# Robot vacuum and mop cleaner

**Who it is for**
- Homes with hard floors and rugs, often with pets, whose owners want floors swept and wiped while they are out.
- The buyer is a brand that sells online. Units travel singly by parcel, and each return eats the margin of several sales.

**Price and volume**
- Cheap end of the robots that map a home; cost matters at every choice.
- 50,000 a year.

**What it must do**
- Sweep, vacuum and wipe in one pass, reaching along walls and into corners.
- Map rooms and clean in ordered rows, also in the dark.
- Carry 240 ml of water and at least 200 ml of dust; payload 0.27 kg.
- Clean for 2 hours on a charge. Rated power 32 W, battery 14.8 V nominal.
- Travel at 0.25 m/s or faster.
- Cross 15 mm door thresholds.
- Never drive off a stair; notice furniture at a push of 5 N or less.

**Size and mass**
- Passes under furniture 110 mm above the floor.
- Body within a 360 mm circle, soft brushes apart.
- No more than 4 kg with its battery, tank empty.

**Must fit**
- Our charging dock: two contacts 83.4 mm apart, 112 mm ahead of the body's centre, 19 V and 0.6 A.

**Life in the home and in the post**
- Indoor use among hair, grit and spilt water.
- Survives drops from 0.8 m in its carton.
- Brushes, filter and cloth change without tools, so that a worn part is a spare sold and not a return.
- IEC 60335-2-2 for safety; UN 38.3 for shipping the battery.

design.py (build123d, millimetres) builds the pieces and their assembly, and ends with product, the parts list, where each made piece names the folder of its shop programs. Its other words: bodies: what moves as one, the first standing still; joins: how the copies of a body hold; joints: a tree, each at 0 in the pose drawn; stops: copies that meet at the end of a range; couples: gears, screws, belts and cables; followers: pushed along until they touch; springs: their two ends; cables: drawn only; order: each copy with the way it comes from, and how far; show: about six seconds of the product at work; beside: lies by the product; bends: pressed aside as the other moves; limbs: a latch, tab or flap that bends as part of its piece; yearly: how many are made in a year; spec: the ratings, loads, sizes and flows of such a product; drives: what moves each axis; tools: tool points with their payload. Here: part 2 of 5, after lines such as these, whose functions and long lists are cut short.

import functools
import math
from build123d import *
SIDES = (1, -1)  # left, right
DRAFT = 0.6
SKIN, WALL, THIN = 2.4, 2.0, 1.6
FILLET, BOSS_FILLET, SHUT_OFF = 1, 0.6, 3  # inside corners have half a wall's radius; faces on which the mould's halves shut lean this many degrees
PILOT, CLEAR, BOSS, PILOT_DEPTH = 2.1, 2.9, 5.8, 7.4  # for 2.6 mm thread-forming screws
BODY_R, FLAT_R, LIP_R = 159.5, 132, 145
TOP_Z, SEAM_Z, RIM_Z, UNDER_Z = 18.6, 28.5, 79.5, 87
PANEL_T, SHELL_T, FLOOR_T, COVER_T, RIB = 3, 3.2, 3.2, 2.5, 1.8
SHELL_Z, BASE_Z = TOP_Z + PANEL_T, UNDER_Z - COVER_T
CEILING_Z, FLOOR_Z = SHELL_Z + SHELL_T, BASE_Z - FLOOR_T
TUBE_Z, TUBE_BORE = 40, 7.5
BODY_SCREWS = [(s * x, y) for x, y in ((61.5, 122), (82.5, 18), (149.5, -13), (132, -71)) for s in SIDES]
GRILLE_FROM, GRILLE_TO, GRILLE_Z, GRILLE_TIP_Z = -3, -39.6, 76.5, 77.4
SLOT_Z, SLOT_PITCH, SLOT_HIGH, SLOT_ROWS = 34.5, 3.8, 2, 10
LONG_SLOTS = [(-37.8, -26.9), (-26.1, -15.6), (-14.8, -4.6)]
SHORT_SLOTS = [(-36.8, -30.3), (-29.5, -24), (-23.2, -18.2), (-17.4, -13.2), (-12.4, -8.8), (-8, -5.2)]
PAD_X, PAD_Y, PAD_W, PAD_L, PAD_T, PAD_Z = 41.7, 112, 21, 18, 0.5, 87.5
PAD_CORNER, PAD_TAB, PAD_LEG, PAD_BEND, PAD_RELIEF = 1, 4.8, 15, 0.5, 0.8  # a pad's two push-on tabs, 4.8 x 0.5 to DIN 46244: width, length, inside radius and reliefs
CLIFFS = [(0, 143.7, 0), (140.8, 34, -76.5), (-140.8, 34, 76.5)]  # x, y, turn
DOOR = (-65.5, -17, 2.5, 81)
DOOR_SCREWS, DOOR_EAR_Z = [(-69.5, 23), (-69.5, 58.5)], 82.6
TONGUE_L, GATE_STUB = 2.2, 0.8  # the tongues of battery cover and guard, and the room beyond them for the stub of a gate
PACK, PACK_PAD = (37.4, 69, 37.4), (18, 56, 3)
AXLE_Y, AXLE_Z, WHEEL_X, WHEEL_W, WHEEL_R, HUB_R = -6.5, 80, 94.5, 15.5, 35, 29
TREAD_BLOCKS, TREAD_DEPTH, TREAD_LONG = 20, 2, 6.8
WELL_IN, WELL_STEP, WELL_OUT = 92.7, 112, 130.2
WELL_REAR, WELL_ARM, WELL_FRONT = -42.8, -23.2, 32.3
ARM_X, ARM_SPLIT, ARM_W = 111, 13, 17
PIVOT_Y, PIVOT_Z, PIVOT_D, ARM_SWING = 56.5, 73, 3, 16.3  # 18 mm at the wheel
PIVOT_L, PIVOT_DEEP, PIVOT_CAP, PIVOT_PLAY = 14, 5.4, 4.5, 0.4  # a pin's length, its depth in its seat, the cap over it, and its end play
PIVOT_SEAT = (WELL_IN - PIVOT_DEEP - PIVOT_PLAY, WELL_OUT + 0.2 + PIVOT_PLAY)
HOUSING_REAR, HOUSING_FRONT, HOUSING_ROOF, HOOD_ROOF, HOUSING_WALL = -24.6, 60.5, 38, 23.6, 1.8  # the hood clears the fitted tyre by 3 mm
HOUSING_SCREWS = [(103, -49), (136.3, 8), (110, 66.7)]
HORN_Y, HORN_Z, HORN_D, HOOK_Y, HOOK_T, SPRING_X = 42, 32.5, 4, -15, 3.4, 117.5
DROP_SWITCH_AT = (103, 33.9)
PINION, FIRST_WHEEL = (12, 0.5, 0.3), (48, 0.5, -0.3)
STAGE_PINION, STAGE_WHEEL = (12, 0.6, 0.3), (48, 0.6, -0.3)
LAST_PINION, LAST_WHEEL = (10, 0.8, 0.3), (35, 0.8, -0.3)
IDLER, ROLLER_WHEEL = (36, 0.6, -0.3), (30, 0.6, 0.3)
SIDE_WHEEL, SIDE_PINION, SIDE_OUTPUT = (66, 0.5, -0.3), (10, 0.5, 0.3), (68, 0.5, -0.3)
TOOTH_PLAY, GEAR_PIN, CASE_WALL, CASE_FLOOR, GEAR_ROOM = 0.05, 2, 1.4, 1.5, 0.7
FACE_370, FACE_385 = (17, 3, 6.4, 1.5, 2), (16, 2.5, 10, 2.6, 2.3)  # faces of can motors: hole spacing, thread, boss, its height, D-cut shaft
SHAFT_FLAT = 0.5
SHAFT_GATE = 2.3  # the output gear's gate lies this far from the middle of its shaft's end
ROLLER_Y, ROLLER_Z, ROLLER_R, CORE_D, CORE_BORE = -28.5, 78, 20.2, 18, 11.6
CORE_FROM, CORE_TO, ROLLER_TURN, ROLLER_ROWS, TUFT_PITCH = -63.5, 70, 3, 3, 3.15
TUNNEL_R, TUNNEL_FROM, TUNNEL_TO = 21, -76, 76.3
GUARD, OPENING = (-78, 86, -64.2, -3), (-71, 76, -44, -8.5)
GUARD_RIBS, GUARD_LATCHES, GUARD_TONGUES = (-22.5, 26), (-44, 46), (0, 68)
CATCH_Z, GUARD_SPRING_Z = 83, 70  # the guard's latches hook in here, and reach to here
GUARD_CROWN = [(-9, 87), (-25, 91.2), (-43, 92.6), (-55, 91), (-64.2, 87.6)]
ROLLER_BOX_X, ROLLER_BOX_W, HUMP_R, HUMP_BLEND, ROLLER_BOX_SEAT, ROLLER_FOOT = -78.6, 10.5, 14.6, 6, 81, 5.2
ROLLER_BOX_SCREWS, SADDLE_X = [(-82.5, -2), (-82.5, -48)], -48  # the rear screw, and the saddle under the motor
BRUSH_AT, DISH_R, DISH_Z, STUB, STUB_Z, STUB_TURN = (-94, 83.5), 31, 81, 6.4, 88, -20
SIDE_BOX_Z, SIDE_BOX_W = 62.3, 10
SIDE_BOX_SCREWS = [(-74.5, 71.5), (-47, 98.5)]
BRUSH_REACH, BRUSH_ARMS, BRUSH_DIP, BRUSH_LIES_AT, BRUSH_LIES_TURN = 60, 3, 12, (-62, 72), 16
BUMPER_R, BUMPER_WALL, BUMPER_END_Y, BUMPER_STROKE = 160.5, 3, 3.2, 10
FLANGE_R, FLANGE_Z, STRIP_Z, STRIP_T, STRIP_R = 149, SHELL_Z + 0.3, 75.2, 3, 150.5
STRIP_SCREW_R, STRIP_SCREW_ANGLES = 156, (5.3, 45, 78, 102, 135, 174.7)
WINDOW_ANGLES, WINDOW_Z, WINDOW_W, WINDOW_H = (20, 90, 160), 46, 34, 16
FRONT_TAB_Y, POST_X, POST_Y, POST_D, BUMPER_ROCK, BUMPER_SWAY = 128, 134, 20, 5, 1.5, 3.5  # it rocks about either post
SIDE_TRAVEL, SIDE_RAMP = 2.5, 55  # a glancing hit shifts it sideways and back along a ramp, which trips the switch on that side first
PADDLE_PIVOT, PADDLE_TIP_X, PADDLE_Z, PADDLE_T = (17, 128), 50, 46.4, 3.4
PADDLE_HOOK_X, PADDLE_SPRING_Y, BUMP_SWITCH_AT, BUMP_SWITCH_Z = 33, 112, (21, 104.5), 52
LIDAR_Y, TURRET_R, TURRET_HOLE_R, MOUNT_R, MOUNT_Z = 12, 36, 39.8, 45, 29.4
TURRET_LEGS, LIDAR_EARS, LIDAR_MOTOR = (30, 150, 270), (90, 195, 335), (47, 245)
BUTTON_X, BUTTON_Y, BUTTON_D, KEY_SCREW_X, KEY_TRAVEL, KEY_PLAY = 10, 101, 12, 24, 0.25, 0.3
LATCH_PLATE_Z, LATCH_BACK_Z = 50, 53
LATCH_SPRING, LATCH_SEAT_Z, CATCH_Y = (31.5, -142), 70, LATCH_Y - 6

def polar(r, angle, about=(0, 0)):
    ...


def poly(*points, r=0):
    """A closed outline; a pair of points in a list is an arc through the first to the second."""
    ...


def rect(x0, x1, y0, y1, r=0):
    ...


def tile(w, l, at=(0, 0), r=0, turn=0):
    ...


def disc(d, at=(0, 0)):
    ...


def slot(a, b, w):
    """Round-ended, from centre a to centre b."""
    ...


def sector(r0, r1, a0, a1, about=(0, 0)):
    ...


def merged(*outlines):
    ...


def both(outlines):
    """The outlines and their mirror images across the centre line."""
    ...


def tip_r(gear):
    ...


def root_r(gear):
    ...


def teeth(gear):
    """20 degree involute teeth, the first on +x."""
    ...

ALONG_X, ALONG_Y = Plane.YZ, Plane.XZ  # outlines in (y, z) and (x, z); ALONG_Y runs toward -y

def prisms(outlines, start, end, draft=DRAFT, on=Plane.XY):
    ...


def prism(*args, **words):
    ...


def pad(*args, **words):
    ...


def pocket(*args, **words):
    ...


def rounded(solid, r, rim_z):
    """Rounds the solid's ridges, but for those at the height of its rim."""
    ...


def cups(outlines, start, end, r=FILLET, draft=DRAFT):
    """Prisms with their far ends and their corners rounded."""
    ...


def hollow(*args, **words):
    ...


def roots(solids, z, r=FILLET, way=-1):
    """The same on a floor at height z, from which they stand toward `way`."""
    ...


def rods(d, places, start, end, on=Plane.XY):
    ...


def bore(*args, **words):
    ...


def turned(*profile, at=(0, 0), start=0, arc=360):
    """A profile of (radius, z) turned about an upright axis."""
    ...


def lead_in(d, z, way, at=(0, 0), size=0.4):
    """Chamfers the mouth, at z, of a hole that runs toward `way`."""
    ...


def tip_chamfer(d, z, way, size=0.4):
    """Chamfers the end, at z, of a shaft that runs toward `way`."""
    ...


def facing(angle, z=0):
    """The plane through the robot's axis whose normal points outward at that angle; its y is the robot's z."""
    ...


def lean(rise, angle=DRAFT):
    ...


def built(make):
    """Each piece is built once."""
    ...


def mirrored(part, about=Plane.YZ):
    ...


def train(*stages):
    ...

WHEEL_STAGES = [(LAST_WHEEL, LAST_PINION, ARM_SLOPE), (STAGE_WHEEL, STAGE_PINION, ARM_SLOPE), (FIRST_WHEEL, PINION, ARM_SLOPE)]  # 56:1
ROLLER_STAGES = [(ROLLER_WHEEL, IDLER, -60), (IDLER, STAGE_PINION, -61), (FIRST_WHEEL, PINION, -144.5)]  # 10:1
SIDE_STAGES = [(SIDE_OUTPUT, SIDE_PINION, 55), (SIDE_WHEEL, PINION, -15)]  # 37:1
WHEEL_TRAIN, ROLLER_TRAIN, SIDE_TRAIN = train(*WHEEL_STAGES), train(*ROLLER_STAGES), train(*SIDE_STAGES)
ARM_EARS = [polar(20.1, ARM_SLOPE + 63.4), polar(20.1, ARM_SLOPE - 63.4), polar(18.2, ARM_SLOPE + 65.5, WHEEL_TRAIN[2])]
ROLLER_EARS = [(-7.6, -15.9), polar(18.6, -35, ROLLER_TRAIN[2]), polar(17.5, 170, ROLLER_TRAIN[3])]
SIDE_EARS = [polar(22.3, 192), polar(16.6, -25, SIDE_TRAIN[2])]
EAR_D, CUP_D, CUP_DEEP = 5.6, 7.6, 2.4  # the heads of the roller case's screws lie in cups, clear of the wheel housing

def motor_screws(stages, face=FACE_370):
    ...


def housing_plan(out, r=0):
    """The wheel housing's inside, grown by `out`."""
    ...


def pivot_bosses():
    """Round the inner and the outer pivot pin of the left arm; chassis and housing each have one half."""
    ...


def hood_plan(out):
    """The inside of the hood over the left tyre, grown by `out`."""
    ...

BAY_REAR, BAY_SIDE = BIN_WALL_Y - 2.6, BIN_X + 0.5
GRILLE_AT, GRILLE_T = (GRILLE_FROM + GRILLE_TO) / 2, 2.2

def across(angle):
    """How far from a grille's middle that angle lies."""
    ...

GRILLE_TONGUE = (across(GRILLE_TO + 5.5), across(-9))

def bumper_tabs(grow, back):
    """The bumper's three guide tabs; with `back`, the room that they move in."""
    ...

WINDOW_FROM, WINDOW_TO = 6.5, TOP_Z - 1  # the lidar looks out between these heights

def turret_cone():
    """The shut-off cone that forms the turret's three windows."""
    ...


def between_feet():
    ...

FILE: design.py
@built
def make_turret_cover():
    ring, feet = TURRET_HOLE_R - 0.4, [polar(MOUNT_R, a) for a in TURRET_LEGS]
    waist = TURRET_R + 0.055 * (WINDOW_TO - WINDOW_FROM)
    with BuildPart() as piece:
        add(turned((0, 0), (TURRET_R - 2.6, 0), [(TURRET_R - 0.83, 0.73), (TURRET_R - 0.1, 2.5)], (TURRET_R, WINDOW_FROM), (waist, WINDOW_TO), (ring - 0.8, WINDOW_TO), (ring, WINDOW_TO + 1), (ring + 0.15, MOUNT_Z + THIN),
                   (TURRET_R + 1.35, MOUNT_Z + THIN), (TURRET_R - 1.6, CEILING_Z), (TURRET_R - 2.1, WALL + 1), (TURRET_R - 3.1, WALL), (0, WALL), start=TURRET_LEGS[0]))
        gaps = [poly((0, 0), polar(50, a + 5), polar(70, a + 60), polar(50, a + 115)) - disc(20) for a in TURRET_LEGS]
        add([gap & turret_cone() for gap in prisms(gaps, 35, WINDOW_FROM)], mode=Mode.SUBTRACT)
        pocket(between_feet(), 35, CEILING_Z, SHUT_OFF)
        pad([Rot(0, 0, a) * rect(ring - 1.2, MOUNT_R + 4, -5.8, 5.8, 1) for a in TURRET_LEGS], MOUNT_Z, MOUNT_Z + THIN, 0)
        bore(CLEAR, feet, MOUNT_Z, MOUNT_Z + THIN)
    return piece.part


KEY_Z = MOUNT_Z - 3.5  # top of the key switches


@built
def make_button():
    r = BUTTON_D / 2
    with BuildPart() as piece:
        add(turned((0, TOP_Z + 0.2), (r - 0.4, TOP_Z + 0.2), (r, TOP_Z + 0.6), (r, SHELL_Z), (r + 1.1, SHELL_Z), (r + 1.1, SHELL_Z + 1.1), (r - 1.5, SHELL_Z + 1.1), (r - 1.6, SHELL_Z), (1.6, SHELL_Z), (1.4, KEY_Z - KEY_PLAY), (0, KEY_Z - KEY_PLAY)))
    return piece.part


@built
def make_left_grille():
    """Moulded face up; its own z is the radius through its middle, and its own y the robot's z."""
    shell = lambda r0, r1, y0, y1: prism(disc(2 * r1) - disc(2 * r0), -y0, -y1, 0, ALONG_Y)
    with BuildPart() as piece:
        add(shell(BODY_R - GRILLE_T, BODY_R, SEAM_Z + 0.1, GRILLE_Z - 0.1) & prism(rect(across(GRILLE_TO), across(GRILLE_FROM - 0.2), 0, 90), 140, 165, 0))
        add(facing(GRILLE_AT).location.inverse() * prism(rect(0, BAY_SIDE, -170, 0), 0, 90, 0), mode=Mode.SUBTRACT)  # clears the cartridge
        tongues = [rect(*GRILLE_TONGUE, SEAM_Z - 2.5, SEAM_Z + 2), rect(across(-25), across(-16), GRILLE_Z - 2, GRILLE_TIP_Z)]
        add([shell(BODY_R - 2 * GRILLE_T, BODY_R - GRILLE_T, 0, 90) & t for t in prisms(tongues, 140, 165, 0)])
        roots = [rect(*GRILLE_TONGUE, SEAM_Z + 0.1, SEAM_Z + 2), rect(across(-25), across(-16), GRILLE_Z - 2, GRILLE_Z - 0.1)]
        add([shell(BODY_R - 3, BODY_R - 1, 0, 90) & t for t in prisms(roots, 140, 165, 0)])
        rows = [(SLOT_Z + k * SLOT_PITCH, LONG_SLOTS if k % 2 else SHORT_SLOTS) for k in range(SLOT_ROWS)]
        pocket([slot((across(a) + SLOT_HIGH / 2, z), (across(b) - SLOT_HIGH / 2, z), SLOT_HIGH) for z, row in rows for a, b in row], 140, 165, 0)
    return piece.part


@built
def make_right_grille():
    return mirrored(make_left_grille())


@built
def make_battery_cover():
    with BuildPart() as piece:
        pad(rect(*DOOR, 1.8), BASE_Z, UNDER_Z, 1)
        ears = [merged(disc(9.6, at), rect(at[0], DOOR[0] + WALL, at[1] - 4.8, at[1] + 4.8)) for at in DOOR_SCREWS]
        pad(ears, DOOR_EAR_Z + 0.6, DOOR_EAR_Z - THIN, 1)
        pad([rect(DOOR[0], DOOR[0] + WALL, y - 4.8, y + 4.8) for _, y in DOOR_SCREWS], DOOR_EAR_Z + 0.6, BASE_Z, 0)
        pad([rect(DOOR[1] - 3, DOOR[1] + TONGUE_L, y - 5, y + 5) for _, y in DOOR_SCREWS], BASE_Z - 0.1, BASE_Z - 1.5, 0)  # tongues
        pad([rect(DOOR[1] - 3, DOOR[1], y - 5, y + 5) for _, y in DOOR_SCREWS], BASE_Z - 0.5, BASE_Z, 0)
        bore(CLEAR, DOOR_SCREWS, DOOR_EAR_Z - 3, UNDER_Z)
    return piece.part


@built
def make_pack_pad():
    with BuildPart() as piece:
        pad(tile(*PACK_PAD[:2], r=2), 0, PACK_PAD[2], 0)
    return piece.part


@built
def make_charging_pad():
    x, t, r = PAD_L / 2, PAD_T, PAD_BEND
    corner = lambda radius, angle: polar(radius, angle, (x - t - r, -r))
    leg = poly(corner(r, 90), [corner(r, 45), corner(r, 0)], (x - t, -PAD_LEG), (x, -PAD_LEG), corner(r + t, 0), [corner(r + t, 45), corner(r + t, 90)])
    with BuildPart() as piece:
        pad(tile(PAD_L, PAD_W, r=PAD_CORNER) - both(rect(x - t - r, x + 1, -PAD_TAB / 2 - PAD_RELIEF, PAD_TAB / 2 + PAD_RELIEF)), 0, t, 0)
        pad(both(leg), -PAD_TAB / 2, PAD_TAB / 2, 0, ALONG_Y)
    return piece.part


# ---------------------------------------------------------------- Bumper
STRIP_SCREWS = [polar(STRIP_SCREW_R, a) for a in STRIP_SCREW_ANGLES]
BUMPER_BOSS_Z = STRIP_Z - 8.5


def bumper_r(z):
    return BUMPER_R - lean(STRIP_Z - z)


def bumper_band(inside, outside, z0, z1):
    """A full ring that follows the bumper's face, from `inside` to `outside` of it."""
    return turned((bumper_r(z0) + inside, z0), (bumper_r(z0) + outside, z0), (bumper_r(z1) + outside, z1), (bumper_r(z1) + inside, z1), start=-90)


def bumper_windows():
    """Their ends flare, so that side cores draw straight out to the front and the sides."""
    sections = Pos(0, 0, BUMPER_R - 4.6) * tile(WINDOW_W, WINDOW_H, r=5), Pos(0, 0, BUMPER_R + 0.4) * tile(WINDOW_W + 4, WINDOW_H + 0.3, r=5.15)
    return [facing(a, WINDOW_Z).location * Solid.make_loft([section.outer_wire() for section in sections], ruled=True) for a in WINDOW_ANGLES]


def bumper_ridge(z):
    """Each end of the bumper is a shallow ridge, which crosses the wall from inside at the top to outside at the foot; the mould's halves shut along it"""
    return BUMPER_R - 0.3 - (STRIP_Z - z) * math.tan(math.radians(SHUT_OFF + 0.5))


@built
def make_bumper():
    top, flange = bumper_r(CEILING_Z), CEILING_Z
    with BuildPart() as piece:
        add(turned((FLANGE_R, FLANGE_Z), (top - 2.1, FLANGE_Z), [(top - 0.6, FLANGE_Z + 0.6), (top, flange)], (BUMPER_R, STRIP_Z), (BUMPER_R - BUMPER_WALL, STRIP_Z), (top - BUMPER_WALL + 0.01, flange + 1), (top - BUMPER_WALL - 1, flange), (FLANGE_R, flange), arc=180))
        z0, z1 = FLANGE_Z - 1, STRIP_Z + 1
        ridge = (bumper_ridge(z0), BUMPER_END_Y - 0.6)
        end = poly(polar(12, 170, ridge), ridge, polar(12, 10, ridge), polar(16, -45, ridge), polar(16, -135, ridge))
        add([Solid.extrude(Pos(0, 0, z0) * face, (s * (bumper_ridge(z1) - ridge[0]), 0, z1 - z0)) for s, face in zip(SIDES, both(end))], mode=Mode.SUBTRACT)
        # Guide tabs. Those at the sides hook round the posts, which end the stroke and centre the bumper in a V; with the strip off, the ends spread and unhook
        pad([tab & disc(2 * FLANGE_R + 7) for tab in bumper_tabs(0, 0)], FLANGE_Z, flange, 0)
        vee = [(x, 0.15 + abs(x) * math.tan(math.radians(SIDE_RAMP))) for x in (-SIDE_TRAVEL - 0.5, 0, SIDE_TRAVEL)]
        way = [(POST_X + x, POST_Y + y) for x, y in ((-3 * SIDE_TRAVEL, vee[0][1]), *vee, (SIDE_TRAVEL, 4), (0, BUMPER_STROKE - 0.15), (-3 * SIDE_TRAVEL, BUMPER_STROKE - 0.15))]
        hook = merged(poly(*way), [slot(a, b, POST_D + 0.3) for a, b in zip(way, way[1:])])
        reliefs = poly((FLANGE_R - 2, 0), (FLANGE_R + 2.3, 0), (FLANGE_R + 1, POST_Y - 6.5), (FLANGE_R - 2, POST_Y - 6.5)), poly((140, POST_Y + 16.5), (FLANGE_R - 3.7, POST_Y + 16.5), (138.5, POST_Y + 34))
        pocket(both([hook, *reliefs]), FLANGE_Z, flange, 0)
        pad([slot(at, polar(STRIP_SCREW_R + 0.9, a), 5.2) for at, a in zip(STRIP_SCREWS, STRIP_SCREW_ANGLES)], BUMPER_BOSS_Z, STRIP_Z)
        bore(PILOT, STRIP_SCREWS, STRIP_Z, STRIP_Z - PILOT_DEPTH - 0.2)
        add(bumper_windows(), mode=Mode.SUBTRACT)
    return piece.part


@built
def make_bumper_strip():
    z0, z1 = STRIP_Z, STRIP_Z + STRIP_T
    with BuildPart() as piece:
        add(turned((STRIP_R, z0), (BUMPER_R, z0), (BUMPER_R, z1 - 1), (BUMPER_R - 1, z1), (STRIP_R + 0.6, z1), (STRIP_R, z1 - 0.6), arc=180))
        pocket(both(poly((170, -5), (170, BUMPER_END_Y), (BUMPER_R - 1.5, BUMPER_END_Y), (148, 14), (140, -5))), z0, z1, 0)
        pocket([tile(35, 16, polar(146.4, math.degrees(math.atan2(y + 3 * (x != 0), x))), 4, turn) for x, y, turn in CLIFFS], z0, z1, 0)  # round the cliff sensors
        reliefs = [(s * BRUSH_AT[0], BRUSH_AT[1]) for s in SIDES]  # bevels that a side brush sweeps over
        add([turned((0, z0 + 1), (24.5, z0 + 1), (31.5, z1 + 0.3), (0, z1 + 0.3), at=at, start=-90) for at in reliefs], mode=Mode.SUBTRACT)
        bore(TUBE_BORE + 4.4, [(x, y + BUMPER_STROKE) for x, y in BODY_SCREWS[:2]], z0, z1)  # clears the screw wells at full stroke
        bore(CLEAR, STRIP_SCREWS, z0, z1)
        bore(5.4, STRIP_SCREWS, z0 + 1.2, z1)
    return piece.part


@built
def make_bumper_rubber():
    z0, z1 = STRIP_Z - 8, STRIP_Z - 2
    with BuildPart() as piece:
        add(turned((bumper_r(z0), z0), (BUMPER_R + 0.6, z0), (BUMPER_R + 1.2, z0 + 1), (BUMPER_R + 1.2, z1 - 1), (BUMPER_R + 0.6, z1), (bumper_r(z1), z1), start=7, arc=166))
    return piece.part


IR_SEAT_R = BUMPER_R - BUMPER_WALL - 2.9


@built
def make_bumper_window():
    """Its own z is the radius through its middle."""
    local = facing(90, WINDOW_Z).location.inverse()
    with BuildPart() as piece:
        add(prism(tile(WINDOW_W + 5, WINDOW_H + 5, r=6), 150, 165, 0) & local * bumper_band(-BUMPER_WALL - 1.2, -BUMPER_WALL, 30, 62))
        add(prism(tile(WINDOW_W - 0.2, WINDOW_H - 0.2, r=4.9), 155, 165, 1) & local * bumper_band(-BUMPER_WALL - 0.5, 0, 30, 62))
        pad(tile(22, 11, r=1) - tile(17, 6), IR_SEAT_R, IR_SEAT_R + 1.8, 0)
    return piece.part


PADDLE_TIP_R = 3
PADDLE_TIP = (PADDLE_TIP_X - PADDLE_PIVOT[0], math.sqrt((bumper_r(PADDLE_Z) - BUMPER_WALL - PADDLE_TIP_R) ** 2 - PADDLE_TIP_X ** 2) - PADDLE_PIVOT[1])
PADDLE_TAIL = (-1.5, PADDLE_SPRING_Y - PADDLE_PIVOT[1])
FLAG_Y, PADDLE_SWING = 97, 18.6  # the flag opens the beam when the bumper has moved the tip 1.5 mm

@built
def make_paddle():
    """The same either way up: one is turned over for the other side."""
    flag = (-2, FLAG_Y - PADDLE_PIVOT[1])
    with BuildPart() as piece:
        outline = merged(disc(9.4), slot((0, 0), PADDLE_TIP, 4), disc(2 * PADDLE_TIP_R, PADDLE_TIP), slot((0, 0), flag, 3), disc(5, PADDLE_TAIL))
        pad(outline, -1.5, 1.5, 0)
        pad(disc(7.4), -PADDLE_T / 2, PADDLE_T / 2, 0)
        add([*rods(5.4, [(0, 0)], -2, 2), *rods(1.6, [PADDLE_TAIL, PADDLE_TIP], -2, 2)], mode=Mode.SUBTRACT)
    return piece.part


# ---------------------------------------------------------------- Gears
GEAR_BORE = GEAR_PIN + 0.12
HUB_STEP, FIRST_W, FIRST_PINION_W = 0.4, 3.2, 5
SECOND_W, SECOND_PINION_W, SIDE_W, SIDE_PINION_W = 3.5, 5.8, 3, 4.7
PINION_W, OUTPUT_W, IDLER_W = 4, 5.7, 4.4


def wheel_body(gear, z0, z1, hub_d, hollow_from):
    """A toothed rim on a web, cored out from one side."""
    pad(teeth(gear), z0, z1, 0)
    floor = z0 + 1.8 if hollow_from == z1 else z1 - 1.8
    pocket(disc(2 * root_r(gear) - 3.2) - disc(hub_d), hollow_from, floor)


def compound_gear(wheel, wheel_w, pinion, pinion_w, hole):
    with BuildPart() as piece:
        wheel_body(wheel, HUB_STEP, HUB_STEP + wheel_w, 5, HUB_STEP)
        pad(teeth(pinion), HUB_STEP + wheel_w, HUB_STEP + wheel_w + pinion_w, 0)
        add(rods(4.6, [(0, 0)], 0, HUB_STEP))
        bore(hole, [(0, 0)], 0, 12)
    return piece.part


@built
def make_first_gear():
    return compound_gear(FIRST_WHEEL, FIRST_W, STAGE_PINION, FIRST_PINION_W, GEAR_BORE)


@built
def make_second_gear():
    return compound_gear(STAGE_WHEEL, SECOND_W, LAST_PINION, SECOND_PINION_W, GEAR_BORE)


@built
def make_side_gear():
    return compound_gear(SIDE_WHEEL, SIDE_W, SIDE_PINION, SIDE_PINION_W, GEAR_BORE)


def d_cut(shaft, play):
    return disc(shaft + 2 * play) & rect(-5, shaft / 2 - SHAFT_FLAT + play, -5, 5)


def motor_pinion(shaft):
    with BuildPart() as piece:
        pad(teeth(PINION) - d_cut(shaft, 0.04), 0, PINION_W, 0)
        lead_in(shaft + 0.1, 0, 1, size=0.3)
    return piece.part


@built
def make_pinion():
    return motor_pinion(FACE_370[4])


@built
def make_roller_pinion():
    return motor_pinion(FACE_385[4])


@built
def make_idler_gear():
    with BuildPart() as piece:
        wheel_body(IDLER, 0, IDLER_W, 5, 0)
        bore(GEAR_BORE, [(0, 0)], 0, IDLER_W)
    return piece.part


# Heights in the wheel's gear case, outward from its motor face
WHEEL_BEARING = (8, 16, 5)  # 688
BEARING_TOP, OUTPUT_FROM, FIRST_FROM, SECOND_TO, SHAFT_END, JOURNAL_D = 1.5, 2, 3, 11.9, -11, 5.4
BEARING_FOOT = BEARING_TOP - WHEEL_BEARING[2]


def flats(d, across):
    return disc(d) & rect(-d, d, -across / 2, across / 2)


@built
def make_output_gear():
    with BuildPart() as piece:
        wheel_body(LAST_WHEEL, OUTPUT_FROM, OUTPUT_FROM + OUTPUT_W, 7, OUTPUT_FROM + OUTPUT_W)
        add([*rods(10.4, [(0, 0)], BEARING_TOP, OUTPUT_FROM), *rods(WHEEL_BEARING[0], [(0, 0)], BEARING_FOOT, BEARING_TOP)])
        pad(flats(WHEEL_BEARING[0] - 0.1, 6), BEARING_FOOT, SHAFT_END)
        pad(disc(JOURNAL_D), OUTPUT_FROM + OUTPUT_W, ARM_W - 2)
        tip_chamfer(WHEEL_BEARING[0] - 0.25, SHAFT_END, 1)
        bore(PILOT, [(0, 0)], SHAFT_END, SHAFT_END + 6.5)
        pocket(disc(3.2), ARM_W - 2, BEARING_FOOT + 1)
    return piece.part


PEG, PEG_X, ROLLER_GEAR_FROM = 5, -82.6, 5.8
HUB_BEARING, LID_BEARING, LID_BEARING_FROM = (10, 15, 4), (3, 7, 3), 7.9  # the roller's gear runs in a sealed 6700 and a 683


@built
def make_roller_gear():
    top, shoulder = ROLLER_GEAR_FROM + IDLER_W, CASE_FLOOR + HUB_BEARING[2]
    with BuildPart() as piece:
        wheel_body(ROLLER_WHEEL, ROLLER_GEAR_FROM, top, 4.2, top)
        pocket(disc(6), top, LID_BEARING_FROM - 0.1, 0)
        add([*rods(11.4, [(0, 0)], ROLLER_GEAR_FROM, shoulder), *rods(HUB_BEARING[0], [(0, 0)], shoulder, 0.1)])
        add(rods(LID_BEARING[0], [(0, 0)], LID_BEARING_FROM - 0.1, LID_BEARING_FROM + LID_BEARING[2]))
        tip_chamfer(LID_BEARING[0], LID_BEARING_FROM + LID_BEARING[2], -1, 0.3)
        pocket(tile(PEG + 0.25, PEG + 0.25, r=0.6), 0.1, ROLLER_GEAR_FROM - 0.4)
        lead_in(PEG + 0.3, 0.1, 1, size=0.8)
    return piece.part


BRUSH_GEAR_FROM, BRUSH_GEAR_W, BRUSH_JOURNAL, NOSE_Z = 5.6, 3.5, 9.2, 79.7 - SIDE_BOX_Z


def stub_catches():
    """Side cores for the recesses in two faces of the stub."""
    top = STUB_Z - SIDE_BOX_Z
    return [prism(rect(-2, 2, top - z - 2.2, top - z), s * (STUB / 2 - 0.8), s * 60, 0, ALONG_Y) for s in SIDES for z in (1.4, 4.6)]


@built
def make_brush_gear():
    top, gear_top = STUB_Z - SIDE_BOX_Z, BRUSH_GEAR_FROM + BRUSH_GEAR_W
    with BuildPart() as piece:
        wheel_body(SIDE_OUTPUT, BRUSH_GEAR_FROM, gear_top, 9, BRUSH_GEAR_FROM)
        pad(disc(BRUSH_JOURNAL), gear_top, NOSE_Z + 0.2)
        pad(tile(STUB, STUB, r=0.6), NOSE_Z + 0.2, top)
        add(rods(2.8, [(0, 0)], 2.4, BRUSH_GEAR_FROM))
        pocket(disc(3), top, BRUSH_GEAR_FROM + 2)
        add(stub_catches(), mode=Mode.SUBTRACT)
    return piece.part


# ---------------------------------------------------------------- Gear cases
def lobes(stages):
    """Centre and inside radius of the room for each wheel and for the motor's screws."""
    return list(zip(train(*stages), [*(tip_r(wheel) + GEAR_ROOM for wheel, _, _ in stages), 12]))


def ear_outlines(stages, ears, wide=EAR_D):
    """Each screw's ear, tied to the lobes beside it."""
    outlines = []
    for at in ears:
        gaps = [(math.dist(at, centre) - r, centre) for centre, r in lobes(stages)]
        near = [centre for gap, centre in gaps if gap < min(gaps)[0] + 0.6]
        x, y = (sum(c[k] for c in near) / len(near) - at[k] for k in (0, 1))
        outlines.append(slot(at, polar(4, math.degrees(math.atan2(y, x)), at), wide))
    return outlines


def case_features(stages, ears, depth, pins, sunk=0, face=FACE_370, drop=0):
    """A cup round the gears, with screw bosses `drop` under its rim, blind bosses for the pins (place, diameter, height, foot of the pin) and the motor's seat, `sunk` under the floor."""
    motor = train(*stages)[-1]
    pad([disc(2 * (r + CASE_WALL), at) for at, r in lobes(stages)], depth, 0)
    pad(ear_outlines(stages, ears), depth - drop, depth - drop - 8.2)
    hollow([disc(2 * r, at) for at, r in lobes(stages)], depth, CASE_FLOOR, CASE_WALL / 2)
    if sunk:
        pad(disc(26, motor), 0.5, -sunk, 0)
        pocket(disc(23.2, motor), CASE_FLOOR + 1, CASE_FLOOR - sunk, 0)
    add([prism(disc(d, at), high, min(foot - 0.8, 0.5), -DRAFT * (foot > 0)) for at, d, high, foot in pins])
    holes = [*[prism(disc(GEAR_PIN - 0.02, at), foot, depth, 0) for at, _, _, foot in pins], *rods(PILOT, ears, depth - drop - PILOT_DEPTH, depth)]
    add([*holes, *rods(face[2] + 0.15, [motor], -2, 2), *rods(face[1] + 0.3, motor_screws(stages, face), -2, 2)], mode=Mode.SUBTRACT)


# Where each gear pin starts, and its length; the lids close their other ends
SECOND_PIN, ARM_PIN, IDLER_PIN, BOX_PIN, ROLLER_SUNK = (-1.1, 16), (0.9, 14), (1.3, 10), (-0.7, 12), 1.5


def gate_relief(places, z, way, d=6.6):
    """Leaves a thrust ring round each gear pin, so that the mark of the gear's gate runs free."""
    pocket([disc(d, at) - disc(3, at) for at in places], z, z + way * 0.5, 0)


def lid_outline(stages, ears, wide=EAR_D):
    return merged([disc(2 * (r + CASE_WALL), at) for at, r in lobes(stages)], ear_outlines(stages, ears, wide))


PIVOT_AT, HORN_AT = (PIVOT_Y - AXLE_Y, PIVOT_Z - AXLE_Z), (HORN_Y - AXLE_Y, HORN_Z - AXLE_Z)
PIVOT_ENDS = (PIVOT_SEAT[0] + PIVOT_PLAY - ARM_X, PIVOT_SEAT[1] - PIVOT_PLAY - ARM_X)  # a pin stands out of each end of the tube, whose faces take the side thrust
STRIKER_END, EYE_NOTCH = DROP_SWITCH_AT[0] - 1.5 - ARM_X, 0.6


def eye_notch():
    """Side core for the notch in which the spring's eye lies on the horn"""
    (u, v), w = HORN_AT, SPRING_X - ARM_X
    return prism(rect(u + HORN_D / 2 - EYE_NOTCH, u + 60, v - 3, v + 3), w - 0.8, w + 0.8, 0)


@built
def make_left_arm_case():
    motor = WHEEL_TRAIN[3]
    with BuildPart() as piece:
        # Pivot tube and the horn for the spring
        pad(slot(PIVOT_AT, motor, 3.6), ARM_SPLIT, 0.5)
        pad(disc(7, PIVOT_AT), ARM_SPLIT, WELL_IN + 0.3 - ARM_X)
        pad(disc(7, PIVOT_AT), ARM_SPLIT, WELL_OUT - PIVOT_DEEP - 0.3 - ARM_X)
        horn = poly((motor[0] - 6, motor[1] - 10), (HORN_AT[0] - 3, HORN_AT[1]), [(HORN_AT[0], HORN_AT[1] - 3), (HORN_AT[0] + 3, HORN_AT[1])], (motor[0] + 7, motor[1] - 10))
        pad(horn, ARM_SPLIT, ARM_SPLIT - 3)
        add(rods(HORN_D, [HORN_AT], ARM_SPLIT - 2, SPRING_X - ARM_X - 1))
        pad(disc(HORN_D, HORN_AT), SPRING_X - ARM_X - 1, STRIKER_END)
        add(eye_notch(), mode=Mode.SUBTRACT)
        case_features(WHEEL_STAGES, ARM_EARS, ARM_SPLIT, [(WHEEL_TRAIN[1], 5, 2, SECOND_PIN[0]), (WHEEL_TRAIN[2], 5, FIRST_FROM - 0.2, ARM_PIN[0])])
        gate_relief(WHEEL_TRAIN[1:2], 2, -1)
        # Seat of the wheel's bearing, which the output gear and the lid keep on its shoulder
        seat = prisms(disc(WHEEL_BEARING[1] + 4), 0.5, BEARING_FOOT - 1.5)
        add(seat + roots(seat, 0, CASE_WALL / 2))
        add([*rods(WHEEL_BEARING[1] - 0.09, [(0, 0)], BEARING_FOOT, CASE_FLOOR), *rods(13.6, [(0, 0)], BEARING_FOOT - 2, 0)], mode=Mode.SUBTRACT)
        lead_in(WHEEL_BEARING[1], CASE_FLOOR, -1)
        for end, way in zip(PIVOT_ENDS, SIDES):
            bore(PIVOT_D - 0.03, [PIVOT_AT], end, end + way * PIVOT_L)
            pocket(disc(PIVOT_D - 0.5, PIVOT_AT), end + way * PIVOT_L, sum(PIVOT_ENDS) / 2)
    return piece.part


@built
def make_left_arm_lid():
    inner, rooms = ARM_W - THIN, lobes(WHEEL_STAGES)
    with BuildPart() as piece:
        pad([disc(2 * (r + CASE_WALL), at) for at, r in rooms], ARM_SPLIT, ARM_W)
        pad(ear_outlines(WHEEL_STAGES, ARM_EARS), ARM_SPLIT, ARM_SPLIT + THIN)
        pad(merged([disc(2 * r + 0.6, at) for at, r in rooms]), ARM_SPLIT, ARM_SPLIT + 1, 0)
        pad(merged([disc(2 * r - 0.3, at) for at, r in rooms]), ARM_SPLIT, ARM_SPLIT - 0.9, 0)  # lap that keeps the grease in
        pocket([disc(2 * r - 2.3, at) for at, r in rooms], ARM_SPLIT - 0.9, inner)
        add([prism(disc(d, at), z, inner + 0.5, -DRAFT) for at, d, z in (((0, 0), 8.6, SECOND_TO + 0.2), (WHEEL_TRAIN[1], 5, SECOND_TO + 0.2), (WHEEL_TRAIN[2], 5, FIRST_FROM + 8.8))])
        add([*rods(GEAR_PIN + 0.05, WHEEL_TRAIN[1:3], 11, sum(ARM_PIN) + 0.1), *rods(JOURNAL_D + 0.1, [(0, 0)], 11, inner), *rods(CLEAR, ARM_EARS, ARM_SPLIT, ARM_W)], mode=Mode.SUBTRACT)
        lead_in(JOURNAL_D + 0.1, SECOND_TO + 0.2, 1)
        gate_relief(WHEEL_TRAIN[2:3], FIRST_FROM + 8.8, 1)
        pocket(disc(20) - disc(18), ARM_W - 0.4, ARM_W, 0)
    return piece.part


@built
def make_right_arm_case():
    return mirrored(make_left_arm_case(), Plane.XY)


@built
def make_right_arm_lid():
    return mirrored(make_left_arm_lid(), Plane.XY)


ROLLER_FEET = [y - ROLLER_Y for _, y in ROLLER_BOX_SCREWS]
FOOT_V, FOOT_W = ROLLER_BOX_SEAT - ROLLER_Z, ROLLER_BOX_X - ROLLER_BOX_SCREWS[0][0]


def roller_case_pilots():
    """Side cores for the two screws that hold the gear case to the chassis."""
    return rods(PILOT, [(u, -FOOT_W) for u in ROLLER_FEET], PILOT_DEPTH - FOOT_V, -80, ALONG_Y)


@built
def make_roller_case():
    (front, rear), v, half, seat = ROLLER_FEET, FOOT_V, ROLLER_FOOT / 2, ROLLER_GEAR_FROM - 0.2
    with BuildPart() as piece:
        front_leg = poly((front + half, v), (front - half, v), (front - half, v - 8), (front - 9, v - 14), (front + half, v - 26)) - poly((front - 0.5, v - 9.5), (front + 0.8, v - 9.5), (front + 0.8, v - 21), (front - 5, v - 14.5))
        rear_leg = poly((rear - half, v), (rear + half, v), (rear + half, v - 3), (-10.5, v - 3), (-7, v - 11.5), (rear - half, v - 8.5)) - poly((rear + 3.2, v - 5), (-13.2, v - 5), (-12.2, v - 8.2), (rear + 3.2, v - 7.4))
        pad([front_leg, rear_leg], FOOT_W + half, FOOT_W - half, 0)
        pins = [(ROLLER_TRAIN[1], 3.6, seat, IDLER_PIN[0]), (ROLLER_TRAIN[2], 5, CASE_FLOOR + 0.2, BOX_PIN[0])]
        case_features(ROLLER_STAGES, ROLLER_EARS, ROLLER_BOX_W, pins, ROLLER_SUNK, FACE_385, CUP_DEEP)
        pad(disc(HUB_BEARING[1] + 3), seat, 1, -DRAFT)
        add([*rods(HUB_BEARING[1] - 0.08, [(0, 0)], CASE_FLOOR, seat), *rods(12.6, [(0, 0)], -1, CASE_FLOOR)], mode=Mode.SUBTRACT)
        lead_in(HUB_BEARING[1], seat, -1, size=0.3)
        mirror(about=Plane.XY, mode=Mode.REPLACE)  # it lies on the robot's right
        add(roller_case_pilots(), mode=Mode.SUBTRACT)
    return piece.part


@built
def make_roller_lid():
    z0, z1, mouth = -ROLLER_BOX_W, -ROLLER_BOX_W - CASE_FLOOR, -LID_BEARING_FROM
    with BuildPart() as piece:
        pad(lid_outline(ROLLER_STAGES, ROLLER_EARS, CUP_D), z0, z1, 0)
        add([*rods(CUP_D - 0.2, ROLLER_EARS, z0, z0 + CUP_DEEP), *rods(LID_BEARING[1] + 3, [(0, 0)], z0, mouth)])
        add([*rods(GEAR_PIN + 0.05, ROLLER_TRAIN[1:3], z0, -sum(BOX_PIN) - 0.05), *rods(5.4, ROLLER_EARS, z1, z1 + CUP_DEEP), *rods(CLEAR, ROLLER_EARS, z1, 0)], mode=Mode.SUBTRACT)
        add([*rods(LID_BEARING[1] - 0.05, [(0, 0)], mouth, mouth - LID_BEARING[2]), *rods(5, [(0, 0)], mouth, mouth - LID_BEARING[2] - 0.2)], mode=Mode.SUBTRACT)
        lead_in(LID_BEARING[1], mouth, -1, size=0.3)
        gate_relief(ROLLER_TRAIN[1:3], z0, -1, 9.4)
    return piece.part


@built
def make_side_case():
    with BuildPart() as piece:
        case_features(SIDE_STAGES, SIDE_EARS, SIDE_BOX_W, [(SIDE_TRAIN[1], 5, CASE_FLOOR + 0.2, BOX_PIN[0])])
        pad(disc(4.7), BRUSH_GEAR_FROM - 0.15, 1, -DRAFT)
        bore(3, [(0, 0)], CASE_FLOOR, BRUSH_GEAR_FROM)
        lead_in(3, BRUSH_GEAR_FROM - 0.15, -1, size=0.3)
    return piece.part


@built
def make_side_lid():
    z0, z1 = SIDE_BOX_W, SIDE_BOX_W + THIN
    mounts = [(x - BRUSH_AT[0], y - BRUSH_AT[1]) for x, y in SIDE_BOX_SCREWS]
    with BuildPart() as piece:
        pad(merged(lid_outline(SIDE_STAGES, SIDE_EARS), slot(mounts[0], (0, 0), 7), slot(mounts[1], SIDE_TRAIN[2], 7)), z0, z1, 0)
        pad(disc(13), z1, NOSE_Z)
        pocket(disc(BRUSH_JOURNAL + 0.2), z0, NOSE_Z)
        lead_in(BRUSH_JOURNAL + 0.2, z0, 1)
        add(rods(4.6, SIDE_TRAIN[1:2], z1, z1 + 0.7))
        add([*rods(GEAR_PIN + 0.05, SIDE_TRAIN[1:2], z0, sum(BOX_PIN) + 0.05), *rods(CLEAR, SIDE_EARS + mounts, z0, z1)], mode=Mode.SUBTRACT)
        gate_relief(SIDE_TRAIN[1:2], z0, 1)
    return piece.part


def washer(d, hole, thickness):
    with BuildPart() as piece:
        pad(disc(d) - disc(hole), 0, thickness, 0)
    return piece.part


@built
def make_felt_washer():
    return washer(16, BRUSH_JOURNAL + 0.2, 1)


# ---------------------------------------------------------------- Wheels
SHAFT_Z = ARM_X + SHAFT_END - WHEEL_X  # where the shaft ends in the hub
TYRE_STRETCH = 0.6  # on the radius


def hub_lugs(stretch=0):
    """Six lugs round the middle of the rim, which drive the tyre and keep it from walking off either way"""
    outlines = [sector(HUB_R - 1.5, HUB_R + 1.2 - stretch, a - 4, a + 4) for a in range(0, 360, 60)]
    return [lug for s in SIDES for lug in prisms(outlines, WHEEL_W / 2, WHEEL_W / 2 + s * 1.5, 8)]


@built
def make_hub():
    bearing = ARM_X + BEARING_FOOT - WHEEL_X - 0.15  # just clear of the inner ring
    with BuildPart() as piece:
        for end in (0, WHEEL_W):
            pad(disc(2 * HUB_R), WHEEL_W / 2, end)
        add(hub_lugs())
        pocket(disc(2 * HUB_R - 2 * FLOOR_T), WHEEL_W, FLOOR_T)
        pad(disc(11.6), bearing, 1, -DRAFT)
        pad([tile(22, 1.6, polar(16.2, a), turn=a) for a in range(18, 378, 36)], 9, 1, -DRAFT)
        pocket(flats(WHEEL_BEARING[0] + 0.05, 6.12), bearing, SHAFT_Z)
        pocket(slot((-SHAFT_GATE, 0), (SHAFT_GATE, 0), 2.2), SHAFT_Z, SHAFT_Z - 0.6, 0)  # room for the stub of the shaft's gate
        add([*rods(7, [(0, 0)], 0, SHAFT_Z - 2.5), *rods(CLEAR, [(0, 0)], 0, SHAFT_Z)], mode=Mode.SUBTRACT)
    return piece.part


@built
def make_tyre():
    root, pitch = WHEEL_R - TREAD_DEPTH, 360 / TREAD_BLOCKS
    half = math.degrees(TREAD_LONG / 2 / WHEEL_R)
    block = lambda a: poly(polar(root - 0.5, a - half - 1.1), polar(WHEEL_R, a - half + 0.4), [polar(WHEEL_R, a), polar(WHEEL_R, a + half - 0.4)], polar(root - 0.5, a + half + 1.1))
    with BuildPart() as piece:
        pad(disc(2 * root), 0, WHEEL_W, 0)
        pad([block(k * pitch) for k in range(TREAD_BLOCKS)], 0, WHEEL_W / 2, 0)
        pad([block((k + 0.5) * pitch) for k in range(TREAD_BLOCKS)], WHEEL_W / 2, WHEEL_W, 0)
        bore(2 * (HUB_R - TYRE_STRETCH), [(0, 0)], 0, WHEEL_W)
        add(hub_lugs(TYRE_STRETCH), mode=Mode.SUBTRACT)
    return piece.part


ROOF_Z = HOUSING_ROOF - HOUSING_WALL
SWITCH_PEGS = 3.25
ARM_REST_Y = -5.9  # where the axle stands when the wheel is pushed in


def motor_window():
    return rect(WELL_IN - 4, WELL_IN + 2, 25.5, PIVOT_Y - 3)


def cap_windows(out=0):
    """The mould reaches down through these to the caps of the inner and the outer pivot pin."""
    inner, outer = prisms([rect(WELL_IN - 4, WELL_IN + 0.5, PIVOT_Y - 3.5, 58.2), rect(WELL_OUT - PIVOT_DEEP - 0.5, 140, PIVOT_Y - 3.1, 70)], PIVOT_Z, ROOF_Z - 1, -SHUT_OFF)
    return [inner, outer & prism(rect(WELL_STEP, WELL_OUT + out, 40, HOUSING_FRONT + out), PIVOT_Z, ROOF_Z - 1, -DRAFT)]


def hook_window():
    return rect(SPRING_X - 2.3, SPRING_X + 2.3, HOOK_Y - 6.1, HOOK_Y - 2.85)


@built
def make_left_wheel_housing():
    swung = math.radians(ARM_SWING)
    rest = PIVOT_Z + (AXLE_Y - PIVOT_Y) * math.sin(swung) + (AXLE_Z - PIVOT_Z) * math.cos(swung) - (lobes(WHEEL_STAGES)[0][1] + CASE_WALL)
    x, y = DROP_SWITCH_AT
    inside, taper = HOUSING_WALL / 2, lean(PIVOT_Z - HOUSING_ROOF)
    with BuildPart() as piece:
        plan, hood = housing_plan(HOUSING_WALL), cups(hood_plan(HOUSING_WALL + taper), PIVOT_Z, HOOD_ROOF - 1.5, inside + HOUSING_WALL)
        plan = plan.fillet_2d(inside, plan.vertices().sort_by_distance((WELL_STEP, HOUSING_REAR))[:1])
        pad(plan, PIVOT_Z, ROOF_Z)
        add([foot & prism(plan, PIVOT_Z, TOP_Z) for foot in roots(hood, ROOF_Z, inside)])
        ears = [slot(HOUSING_SCREWS[0], (HOUSING_SCREWS[0][0], WELL_REAR), 7), slot(HOUSING_SCREWS[1], (WELL_OUT, HOUSING_SCREWS[1][1]), 7), slot(HOUSING_SCREWS[2], (HOUSING_SCREWS[2][0], HOUSING_FRONT), 7)]
        pad(ears, PIVOT_Z, PIVOT_Z - WALL, 0)
        hollow(housing_plan(0), PIVOT_Z, HOUSING_ROOF, inside)
        hollow(hood_plan(taper), PIVOT_Z, HOOD_ROOF, inside)
        pad(rect(ARM_X + 9, ARM_X + 14, ARM_REST_Y - 1, ARM_REST_Y + 1), rest, HOUSING_ROOF - 1, -DRAFT)  # stops the arm
        pocket(motor_window(), PIVOT_Z, HOUSING_ROOF + 3, SHUT_OFF)
        # Caps over the two pivot pins; a gusset stiffens the inner one
        add(cap_windows(), mode=Mode.SUBTRACT)
        pad(pivot_bosses(), PIVOT_Z, PIVOT_Z - PIVOT_CAP)
        gusset = poly((PIVOT_SEAT[0] - 1, PIVOT_Z - PIVOT_CAP + 0.1), (WELL_IN - 1, PIVOT_Z - PIVOT_CAP + 0.1), (WELL_IN - 1, PIVOT_Z - 20))
        add(prism(gusset, -58, -64, 0, ALONG_Y) & prism(rect(80, WELL_IN, HOUSING_FRONT - 0.6, HOUSING_FRONT + 1.4), PIVOT_Z, PIVOT_Z - 21))
        pocket(rect(x - 3, ARM_X + ARM_SPLIT + 1, y + 1.8, HOUSING_FRONT - 0.8), ROOF_Z, HOUSING_ROOF, 0)  # lets the horn through
        add([*rods(PIVOT_D + 0.15, [(PIVOT_Y, PIVOT_Z)], *PIVOT_SEAT, ALONG_X), *rods(CLEAR, HOUSING_SCREWS, PIVOT_Z - 3, PIVOT_Z)], mode=Mode.SUBTRACT)
        # Hook for the spring, with the window that forms its lip, and pegs for the drop switch
        pad(rect(SPRING_X - 1.7, SPRING_X + 1.7, HOOK_Y - HOOK_T, HOOK_Y), HORN_Z - 4, ROOF_Z + 1, -DRAFT)
        pad(rect(SPRING_X - 1.7, SPRING_X + 1.7, HOOK_Y - HOOK_T - 2, HOOK_Y - 2), HORN_Z - 4, HORN_Z - 2.4, 0)
        pocket(hook_window(), HOUSING_ROOF, HORN_Z - 2.4, SHUT_OFF)
        pad(rect(x - 3, ARM_X + ARM_SPLIT - 2, HOUSING_FRONT - 0.4, HOUSING_FRONT + 0.9), HORN_Z - 2, ROOF_Z + 0.5, -DRAFT)  # keeps the cliff sensor's lead off the horn
        add(rods(1.94, [(x + s * SWITCH_PEGS, y) for s in SIDES], ROOF_Z - 5, ROOF_Z + 1))
    return piece.part


@built
def make_right_wheel_housing():
    return mirrored(make_left_wheel_housing())


def coil(outer, wire, length):
    return washer(outer, outer - 2 * wire, length)


WHEEL_SPRING = (7, 0.8, HORN_Y - HORN_D / 2 - HOOK_Y + lean(4))  # outside, wire, and length between horn and hook; its eyes reach round them
PADDLE_SPRING = (4, 0.4, PADDLE_HOOK_X - 1 - (PADDLE_PIVOT[0] + PADDLE_TAIL[0] + 2.5))
LATCH_COIL = (5, 0.45, LATCH_SEAT_Z - LATCH_BACK_Z)


@built
def make_wheel_spring():
    return coil(*WHEEL_SPRING)


@built
def make_paddle_spring():
    return coil(*PADDLE_SPRING)


@built
def make_latch_spring():
    return coil(*LATCH_COIL)


# ---------------------------------------------------------------- Roller: shaft and caps have their own z along it
ROLLER_MID, ROLLER_BEARING, ROLLER_BEARING_X = (CORE_FROM + CORE_TO) / 2, (4, 9, 4), 76.5  # bearing 684


def chevron(offset, thickness):
    """A V along the roller, seen from outside. Core, blades and bristles have their own x along the roller and their own z outward."""
    line = [(CORE_FROM, -offset), (ROLLER_MID, offset), (CORE_TO, -offset)]
    return poly(*[(x, y - thickness / 2) for x, y in line], *[(x, y + thickness / 2) for x, y in line[::-1]])


def sleeve(r0, r1, start=CORE_FROM - 1, end=CORE_TO + 1):
    return prism(disc(2 * r1) - disc(2 * r0), start, end, 0, ALONG_X)


BLADE_V, BRISTLE_V, CAP_RIM = 6, 5.6, 2.2
FOOT_WIDE, FOOT_DEEP, FOOT_FLARE = 2.2, 1.7, 31  # each strip's foot is bonded in a groove of the core, and the caps' rims hold its ends down
CORE_TURN = 90  # of the first row on the core, so that two rows face each half of its mould


def groove(offset, play=0):
    """A V-shaped trough that follows the core's face; its walls flare, so that it also draws 30 degrees off its own radius."""
    rise, half, sections = 4.5, FOOT_WIDE / 2 + play, []
    for k in range(9):
        y = offset * (1 - abs(k - 4) / 2)
        floor, mouth = math.sqrt(CORE_D ** 2 / 4 - y ** 2) - FOOT_DEEP - play, half + rise * math.tan(math.radians(FOOT_FLARE))
        sections.append(ALONG_X.offset(CORE_FROM + (CORE_TO - CORE_FROM) * k / 8) * poly((y - half, floor), (y + half, floor), (y + mouth, floor + rise), (y - mouth, floor + rise)))
    return Solid.make_loft([section.outer_wire() for section in sections], ruled=True)


def strip_foot(offset):
    return groove(offset) & prism(disc(CORE_D), CORE_FROM - 1, CORE_TO + 1, 0, ALONG_X)


def core_bores():
    return [prism(disc(CORE_BORE), end, ROLLER_MID, DRAFT, ALONG_X) for end in (CORE_TO, CORE_FROM)]


@built
def make_roller_core():
    with BuildPart() as piece:
        pad(disc(CORE_D), CORE_FROM, CORE_TO, 0, ALONG_X)
        add(core_bores(), mode=Mode.SUBTRACT)
        for k in range(2 * ROLLER_ROWS):  # bristles and blades take turns
            add(Rot(-CORE_TURN - 180 * k / ROLLER_ROWS, 0, 0) * groove(BLADE_V if k % 2 else BRISTLE_V, 0.04), mode=Mode.SUBTRACT)
    return piece.part


SHAFT_FROM, SHAFT_TO = TUNNEL_FROM + 2.7, ROLLER_BEARING_X + ROLLER_BEARING[2]
SHAFT_D = ROLLER_BEARING[0] + 0.01  # bonded in the caps; the bearing is pressed on


@built
def make_roller_shaft():
    with BuildPart() as piece:
        add(rods(SHAFT_D, [(0, 0)], SHAFT_FROM, SHAFT_TO))
    return piece.part


@built
def make_roller_blade():
    with BuildPart() as piece:
        pad(chevron(BLADE_V, 1.6), 0, 25, 0)
        add(sleeve(CORE_D / 2 - 0.3, ROLLER_R - 1, CORE_FROM + CAP_RIM + 0.2, CORE_TO - CAP_RIM - 0.2), mode=Mode.INTERSECT)
        add(strip_foot(BLADE_V))
        add([sleeve(CORE_D / 2 + 1.7, 25, x - 2.2, x + 2.2) for x in GUARD_RIBS], mode=Mode.SUBTRACT)  # slits that pass the guard's ribs
    return piece.part


@built
def make_bristle_strip():
    root, count = CORE_D / 2 - 0.4, int((CORE_TO - ROLLER_MID - CAP_RIM - 1.5) / TUFT_PITCH)
    with BuildPart() as piece:
        add(strip_foot(BRISTLE_V))
        tufts = []
        for k in range(-count, count + 1):
            x = ROLLER_MID + k * TUFT_PITCH
            way = math.degrees(math.acos(BRISTLE_V * (1 - 2 * abs(x - ROLLER_MID) / (CORE_TO - ROLLER_MID)) / (root + 0.2)))
            if all(abs(x - rib) > 3.6 for rib in GUARD_RIBS):
                tufts.append(Solid.make_cone(1, 2.3, ROLLER_R - root - 0.1, Plane((x, *polar(root, way)), z_dir=(0, *polar(1, way)))))
        add(tufts)
    return piece.part


def cap_plug(end, way):
    pad(disc(21), end + way * CAP_RIM, end - way * 1.5, 1)
    pocket(disc(CORE_D + 0.1), end, end + way * CAP_RIM, -1)
    pad(disc(CORE_BORE - 0.05), end, end + way * 8)


@built
def make_drive_cap():
    neck = TUNNEL_FROM + 0.7
    with BuildPart() as piece:
        cap_plug(CORE_FROM, 1)
        pad(disc(13), CORE_FROM - 1.5, neck)
        pad(disc(7.4), neck, ROLLER_BOX_X + 0.3)
        pad(tile(PEG, PEG, r=0.7), ROLLER_BOX_X + 0.3, PEG_X)
        pocket(disc(9), CORE_FROM + 8, neck + 2)
        pad(disc(6.4), SHAFT_FROM + 5, neck + 1.5, -DRAFT)
        bore(ROLLER_BEARING[0] + 0.1, [(0, 0)], SHAFT_FROM, SHAFT_FROM + 5)
        lead_in(ROLLER_BEARING[0] + 0.1, SHAFT_FROM + 5, -1)
        pocket(disc(2.4), SHAFT_FROM, PEG_X + 1.6)
    return piece.part


@built
def make_idler_cap():
    with BuildPart() as piece:
        cap_plug(CORE_TO, -1)
        pad(disc(7.4), CORE_TO + 1.5, ROLLER_BEARING_X - 0.5)
        add(rods(5.6, [(0, 0)], ROLLER_BEARING_X - 0.5, ROLLER_BEARING_X))
        pocket(disc(8.6), CORE_TO - 8, CORE_TO - 0.6)
        bore(ROLLER_BEARING[0] + 0.1, [(0, 0)], CORE_TO - 1, ROLLER_BEARING_X)
        lead_in(ROLLER_BEARING[0] + 0.1, CORE_TO - 0.6, 1)
    return piece.part


def crown(drop):
    """The guard's side view, `drop` under its face."""
    (a, b, c, d, e), x0, x1 = [(y, z - drop) for y, z in GUARD_CROWN], GUARD[0] - 1, GUARD[1] + 1
    return prism(poly((0, 70), (0, a[1]), a, [b, c], [d, e], (e[0] - 3, e[1] - 1.4), (e[0] - 3, 70)), x0, x1, 0, ALONG_X)


SPRING_T, SPRING_TUCK = 1.7, 1.2
GUARD_SPRING = (GUARD[2] + 7.9, GUARD[2] + 0.2, GUARD_SPRING_Z, 89.6, CATCH_Z - 0.1, 1.7)  # y of root and tip, z of bend, top and barb, height of the barb


def u_spring(x):
    """A U-shaped catch, 12 wide: in from its root, and out again to a finger tab, with a barb on its outer face"""
    root, tip, depth, top, barb_z, barb = GUARD_SPRING
    t, low = SPRING_T, tip + SPRING_TUCK
    mid, bend = (root + low) / 2, depth + (root - low) / 2
    s = lean(top - bend)
    band = poly((root + s, top), (root, bend), [(mid, depth), (low, bend)], (tip, barb_z), (tip + s / 2, top), (tip + t - s / 2, top), (tip + t, barb_z), (low + t, bend), [(mid, depth + t), (root - t, bend)], (root - t + s, top))
    side = merged(band, poly((tip + 0.8, barb_z - 4.8), (tip - barb, barb_z - 0.5), (tip - barb, barb_z), (tip + 0.8, barb_z)))
    return prism(side, x - 7, x + 7, 0, ALONG_X) & prism(rect(x - 6, x + 6, tip - 5, root + 5), depth - 1, top + 1)


GUARD_SEAL = (OPENING[0] + 1, OPENING[1] - 1, OPENING[2] - 4, OPENING[2] - 2.4, 91.4, 97)  # the scraper wipes the floor


@built
def make_guard():
    x0, x1, y0, y1 = GUARD
    with BuildPart() as piece:
        add(prism(rect(*GUARD, 1), BASE_Z, 95) & crown(0))
        wall = ROLLER_Y - TUNNEL_R
        hollows = prisms([rect(x0 + THIN, x1 - THIN, y0 + THIN, wall - 1.4), rect(x0 + THIN, x1 - THIN, wall - 0.9, -13)], BASE_Z, 95)
        add([rounded(room & crown(WALL), THIN / 2, BASE_Z) for room in hollows], mode=Mode.SUBTRACT)
        add(prism(rect(OPENING[0] - THIN, OPENING[1] + THIN, OPENING[2] + 6, OPENING[3]), BASE_Z + 3, 95, 0) & crown(0.5))
        # A ramp leads the dirt from the lip to the tunnel's rear wall, and shuts off the hollow behind it
        ramp = poly((wall - 1.2, BASE_Z), (wall, BASE_Z), (wall + 3.2, BASE_Z + 6), (wall + 3.2, 93), (wall - 1.2, 93))
        add(prism(ramp, x0 + 0.8, x1 - 0.8, 0, ALONG_X) & crown(1))
        ribs = [rect(x - 1.2, x + 1.2, OPENING[2] - 1, OPENING[3] + 1) for x in GUARD_RIBS]
        pocket(rect(*OPENING) - ribs, BASE_Z, 95, -DRAFT)
        add([rib & crown(0.2) for rib in prisms([rect(x - 1.2, x + 1.2, OPENING[2] + 2, OPENING[3]) for x in GUARD_RIBS], BASE_Z + 2, 95)])
        edges = [OPENING[0], *[x + s * 1.2 for x in GUARD_RIBS for s in (-1, 1)], OPENING[1]]
        add([r for a, b in zip(edges[::2], edges[1::2]) for r in rods(2 * ROLLER_R + 1.2, [(ROLLER_Y, ROLLER_Z)], a + 0.05, b - 0.05, ALONG_X)], mode=Mode.SUBTRACT)
        add(rods(CORE_D + 5, [(ROLLER_Y, ROLLER_Z)], OPENING[0] - 2, OPENING[1] + 0.5, ALONG_X), mode=Mode.SUBTRACT)
        pocket(rect(GUARD_SEAL[0] - 0.1, GUARD_SEAL[1] + 0.1, GUARD_SEAL[2] - 0.03, GUARD_SEAL[3] + 0.03), GUARD_SEAL[4], 95, 0)
        seams = [merged(rect(x - 0.5, x + 0.5, y0 - 1, -14), rect(x, end, -15, -14)) for x, end in ((x0 + 4.5, x0 + 2), (x1 - 7.5, x1 - 2))]
        add([seam - crown(0.35) for seam in prisms(seams, BASE_Z, 95, 0)], mode=Mode.SUBTRACT)
        # Two latches in notches at the rear, two tongues at the front, and the rib that holds the roller's bearing down
        pocket([rect(x - 13, x + 13, y0 - 1, y0 + 7.45) for x in GUARD_LATCHES], BASE_Z - 1, 95, -DRAFT)
        add([u_spring(x) for x in GUARD_LATCHES])
        tongue = poly((y1 - 1.9, BASE_Z), (y1, BASE_Z), (y1, BASE_Z - 0.1), (y1 + TONGUE_L, BASE_Z - 0.1), (y1 + TONGUE_L, BASE_Z - 1.5), (y1 - 0.4, BASE_Z - 1.5))  # its heel is bevelled
        add([prism(tongue, x - 6, x + 6, 0, ALONG_X) for x in GUARD_TONGUES])
        holder = ROLLER_BEARING_X + ROLLER_BEARING[2]
        add(prism(rect(holder - 2.2, holder + 1.6, ROLLER_Y - 1.2, ROLLER_Y + 1.2), ROLLER_Z + ROLLER_BEARING[1] / 2 + 0.05, 93, -DRAFT) & crown(1))
        pad(rect(holder + 0.15, holder + 1.6, ROLLER_Y - 1.2, ROLLER_Y + 1.2), ROLLER_Z + 5, ROLLER_Z + 3.2, 0)
    return piece.part


@built
def make_guard_seal():
    with BuildPart() as piece:
        pad(tile(GUARD_SEAL[3] - GUARD_SEAL[2], GUARD_SEAL[5] - GUARD_SEAL[4]), GUARD_SEAL[0], GUARD_SEAL[1], 0, ALONG_X)
    return piece.part


BRUSH_HUB_R, BRUSH_HUB_H, BRUSH_ROOT, TUFT_Z, TUFT_T = 11, 8, 9, 1, 1.7
SOCKET_FLOOR, FINGER_W, FINGER_T, FINGER_BARB, BARB_Z = 1.5, 3.4, 0.9, 0.5, 6.1
TUFT_L = (BRUSH_REACH - BRUSH_ROOT) / math.cos(math.radians(BRUSH_DIP))

BRUSH_ARM_PLACES = [Rot(0, 0, 360 * k / BRUSH_ARMS) * Pos(BRUSH_ROOT, 0) * Rot(0, BRUSH_DIP, 0) for k in range(BRUSH_ARMS)]  # they slope down to the floor


@built
def make_brush_tuft():
    with BuildPart() as piece:
        pad(poly((0, -1.25), (16, -1.25), (TUFT_L, -3.5), (TUFT_L, 3.5), (16, 1.25), (0, 1.25)), TUFT_Z, TUFT_Z + TUFT_T, 0)
    return piece.part


def barb_window():
    """The mould reaches the barbs through this."""
    return prism(tile(FINGER_W + 1.2, STUB + 0.1 + 2 * lean(BARB_Z, SHUT_OFF)), 0, BARB_Z + 0.65, SHUT_OFF)
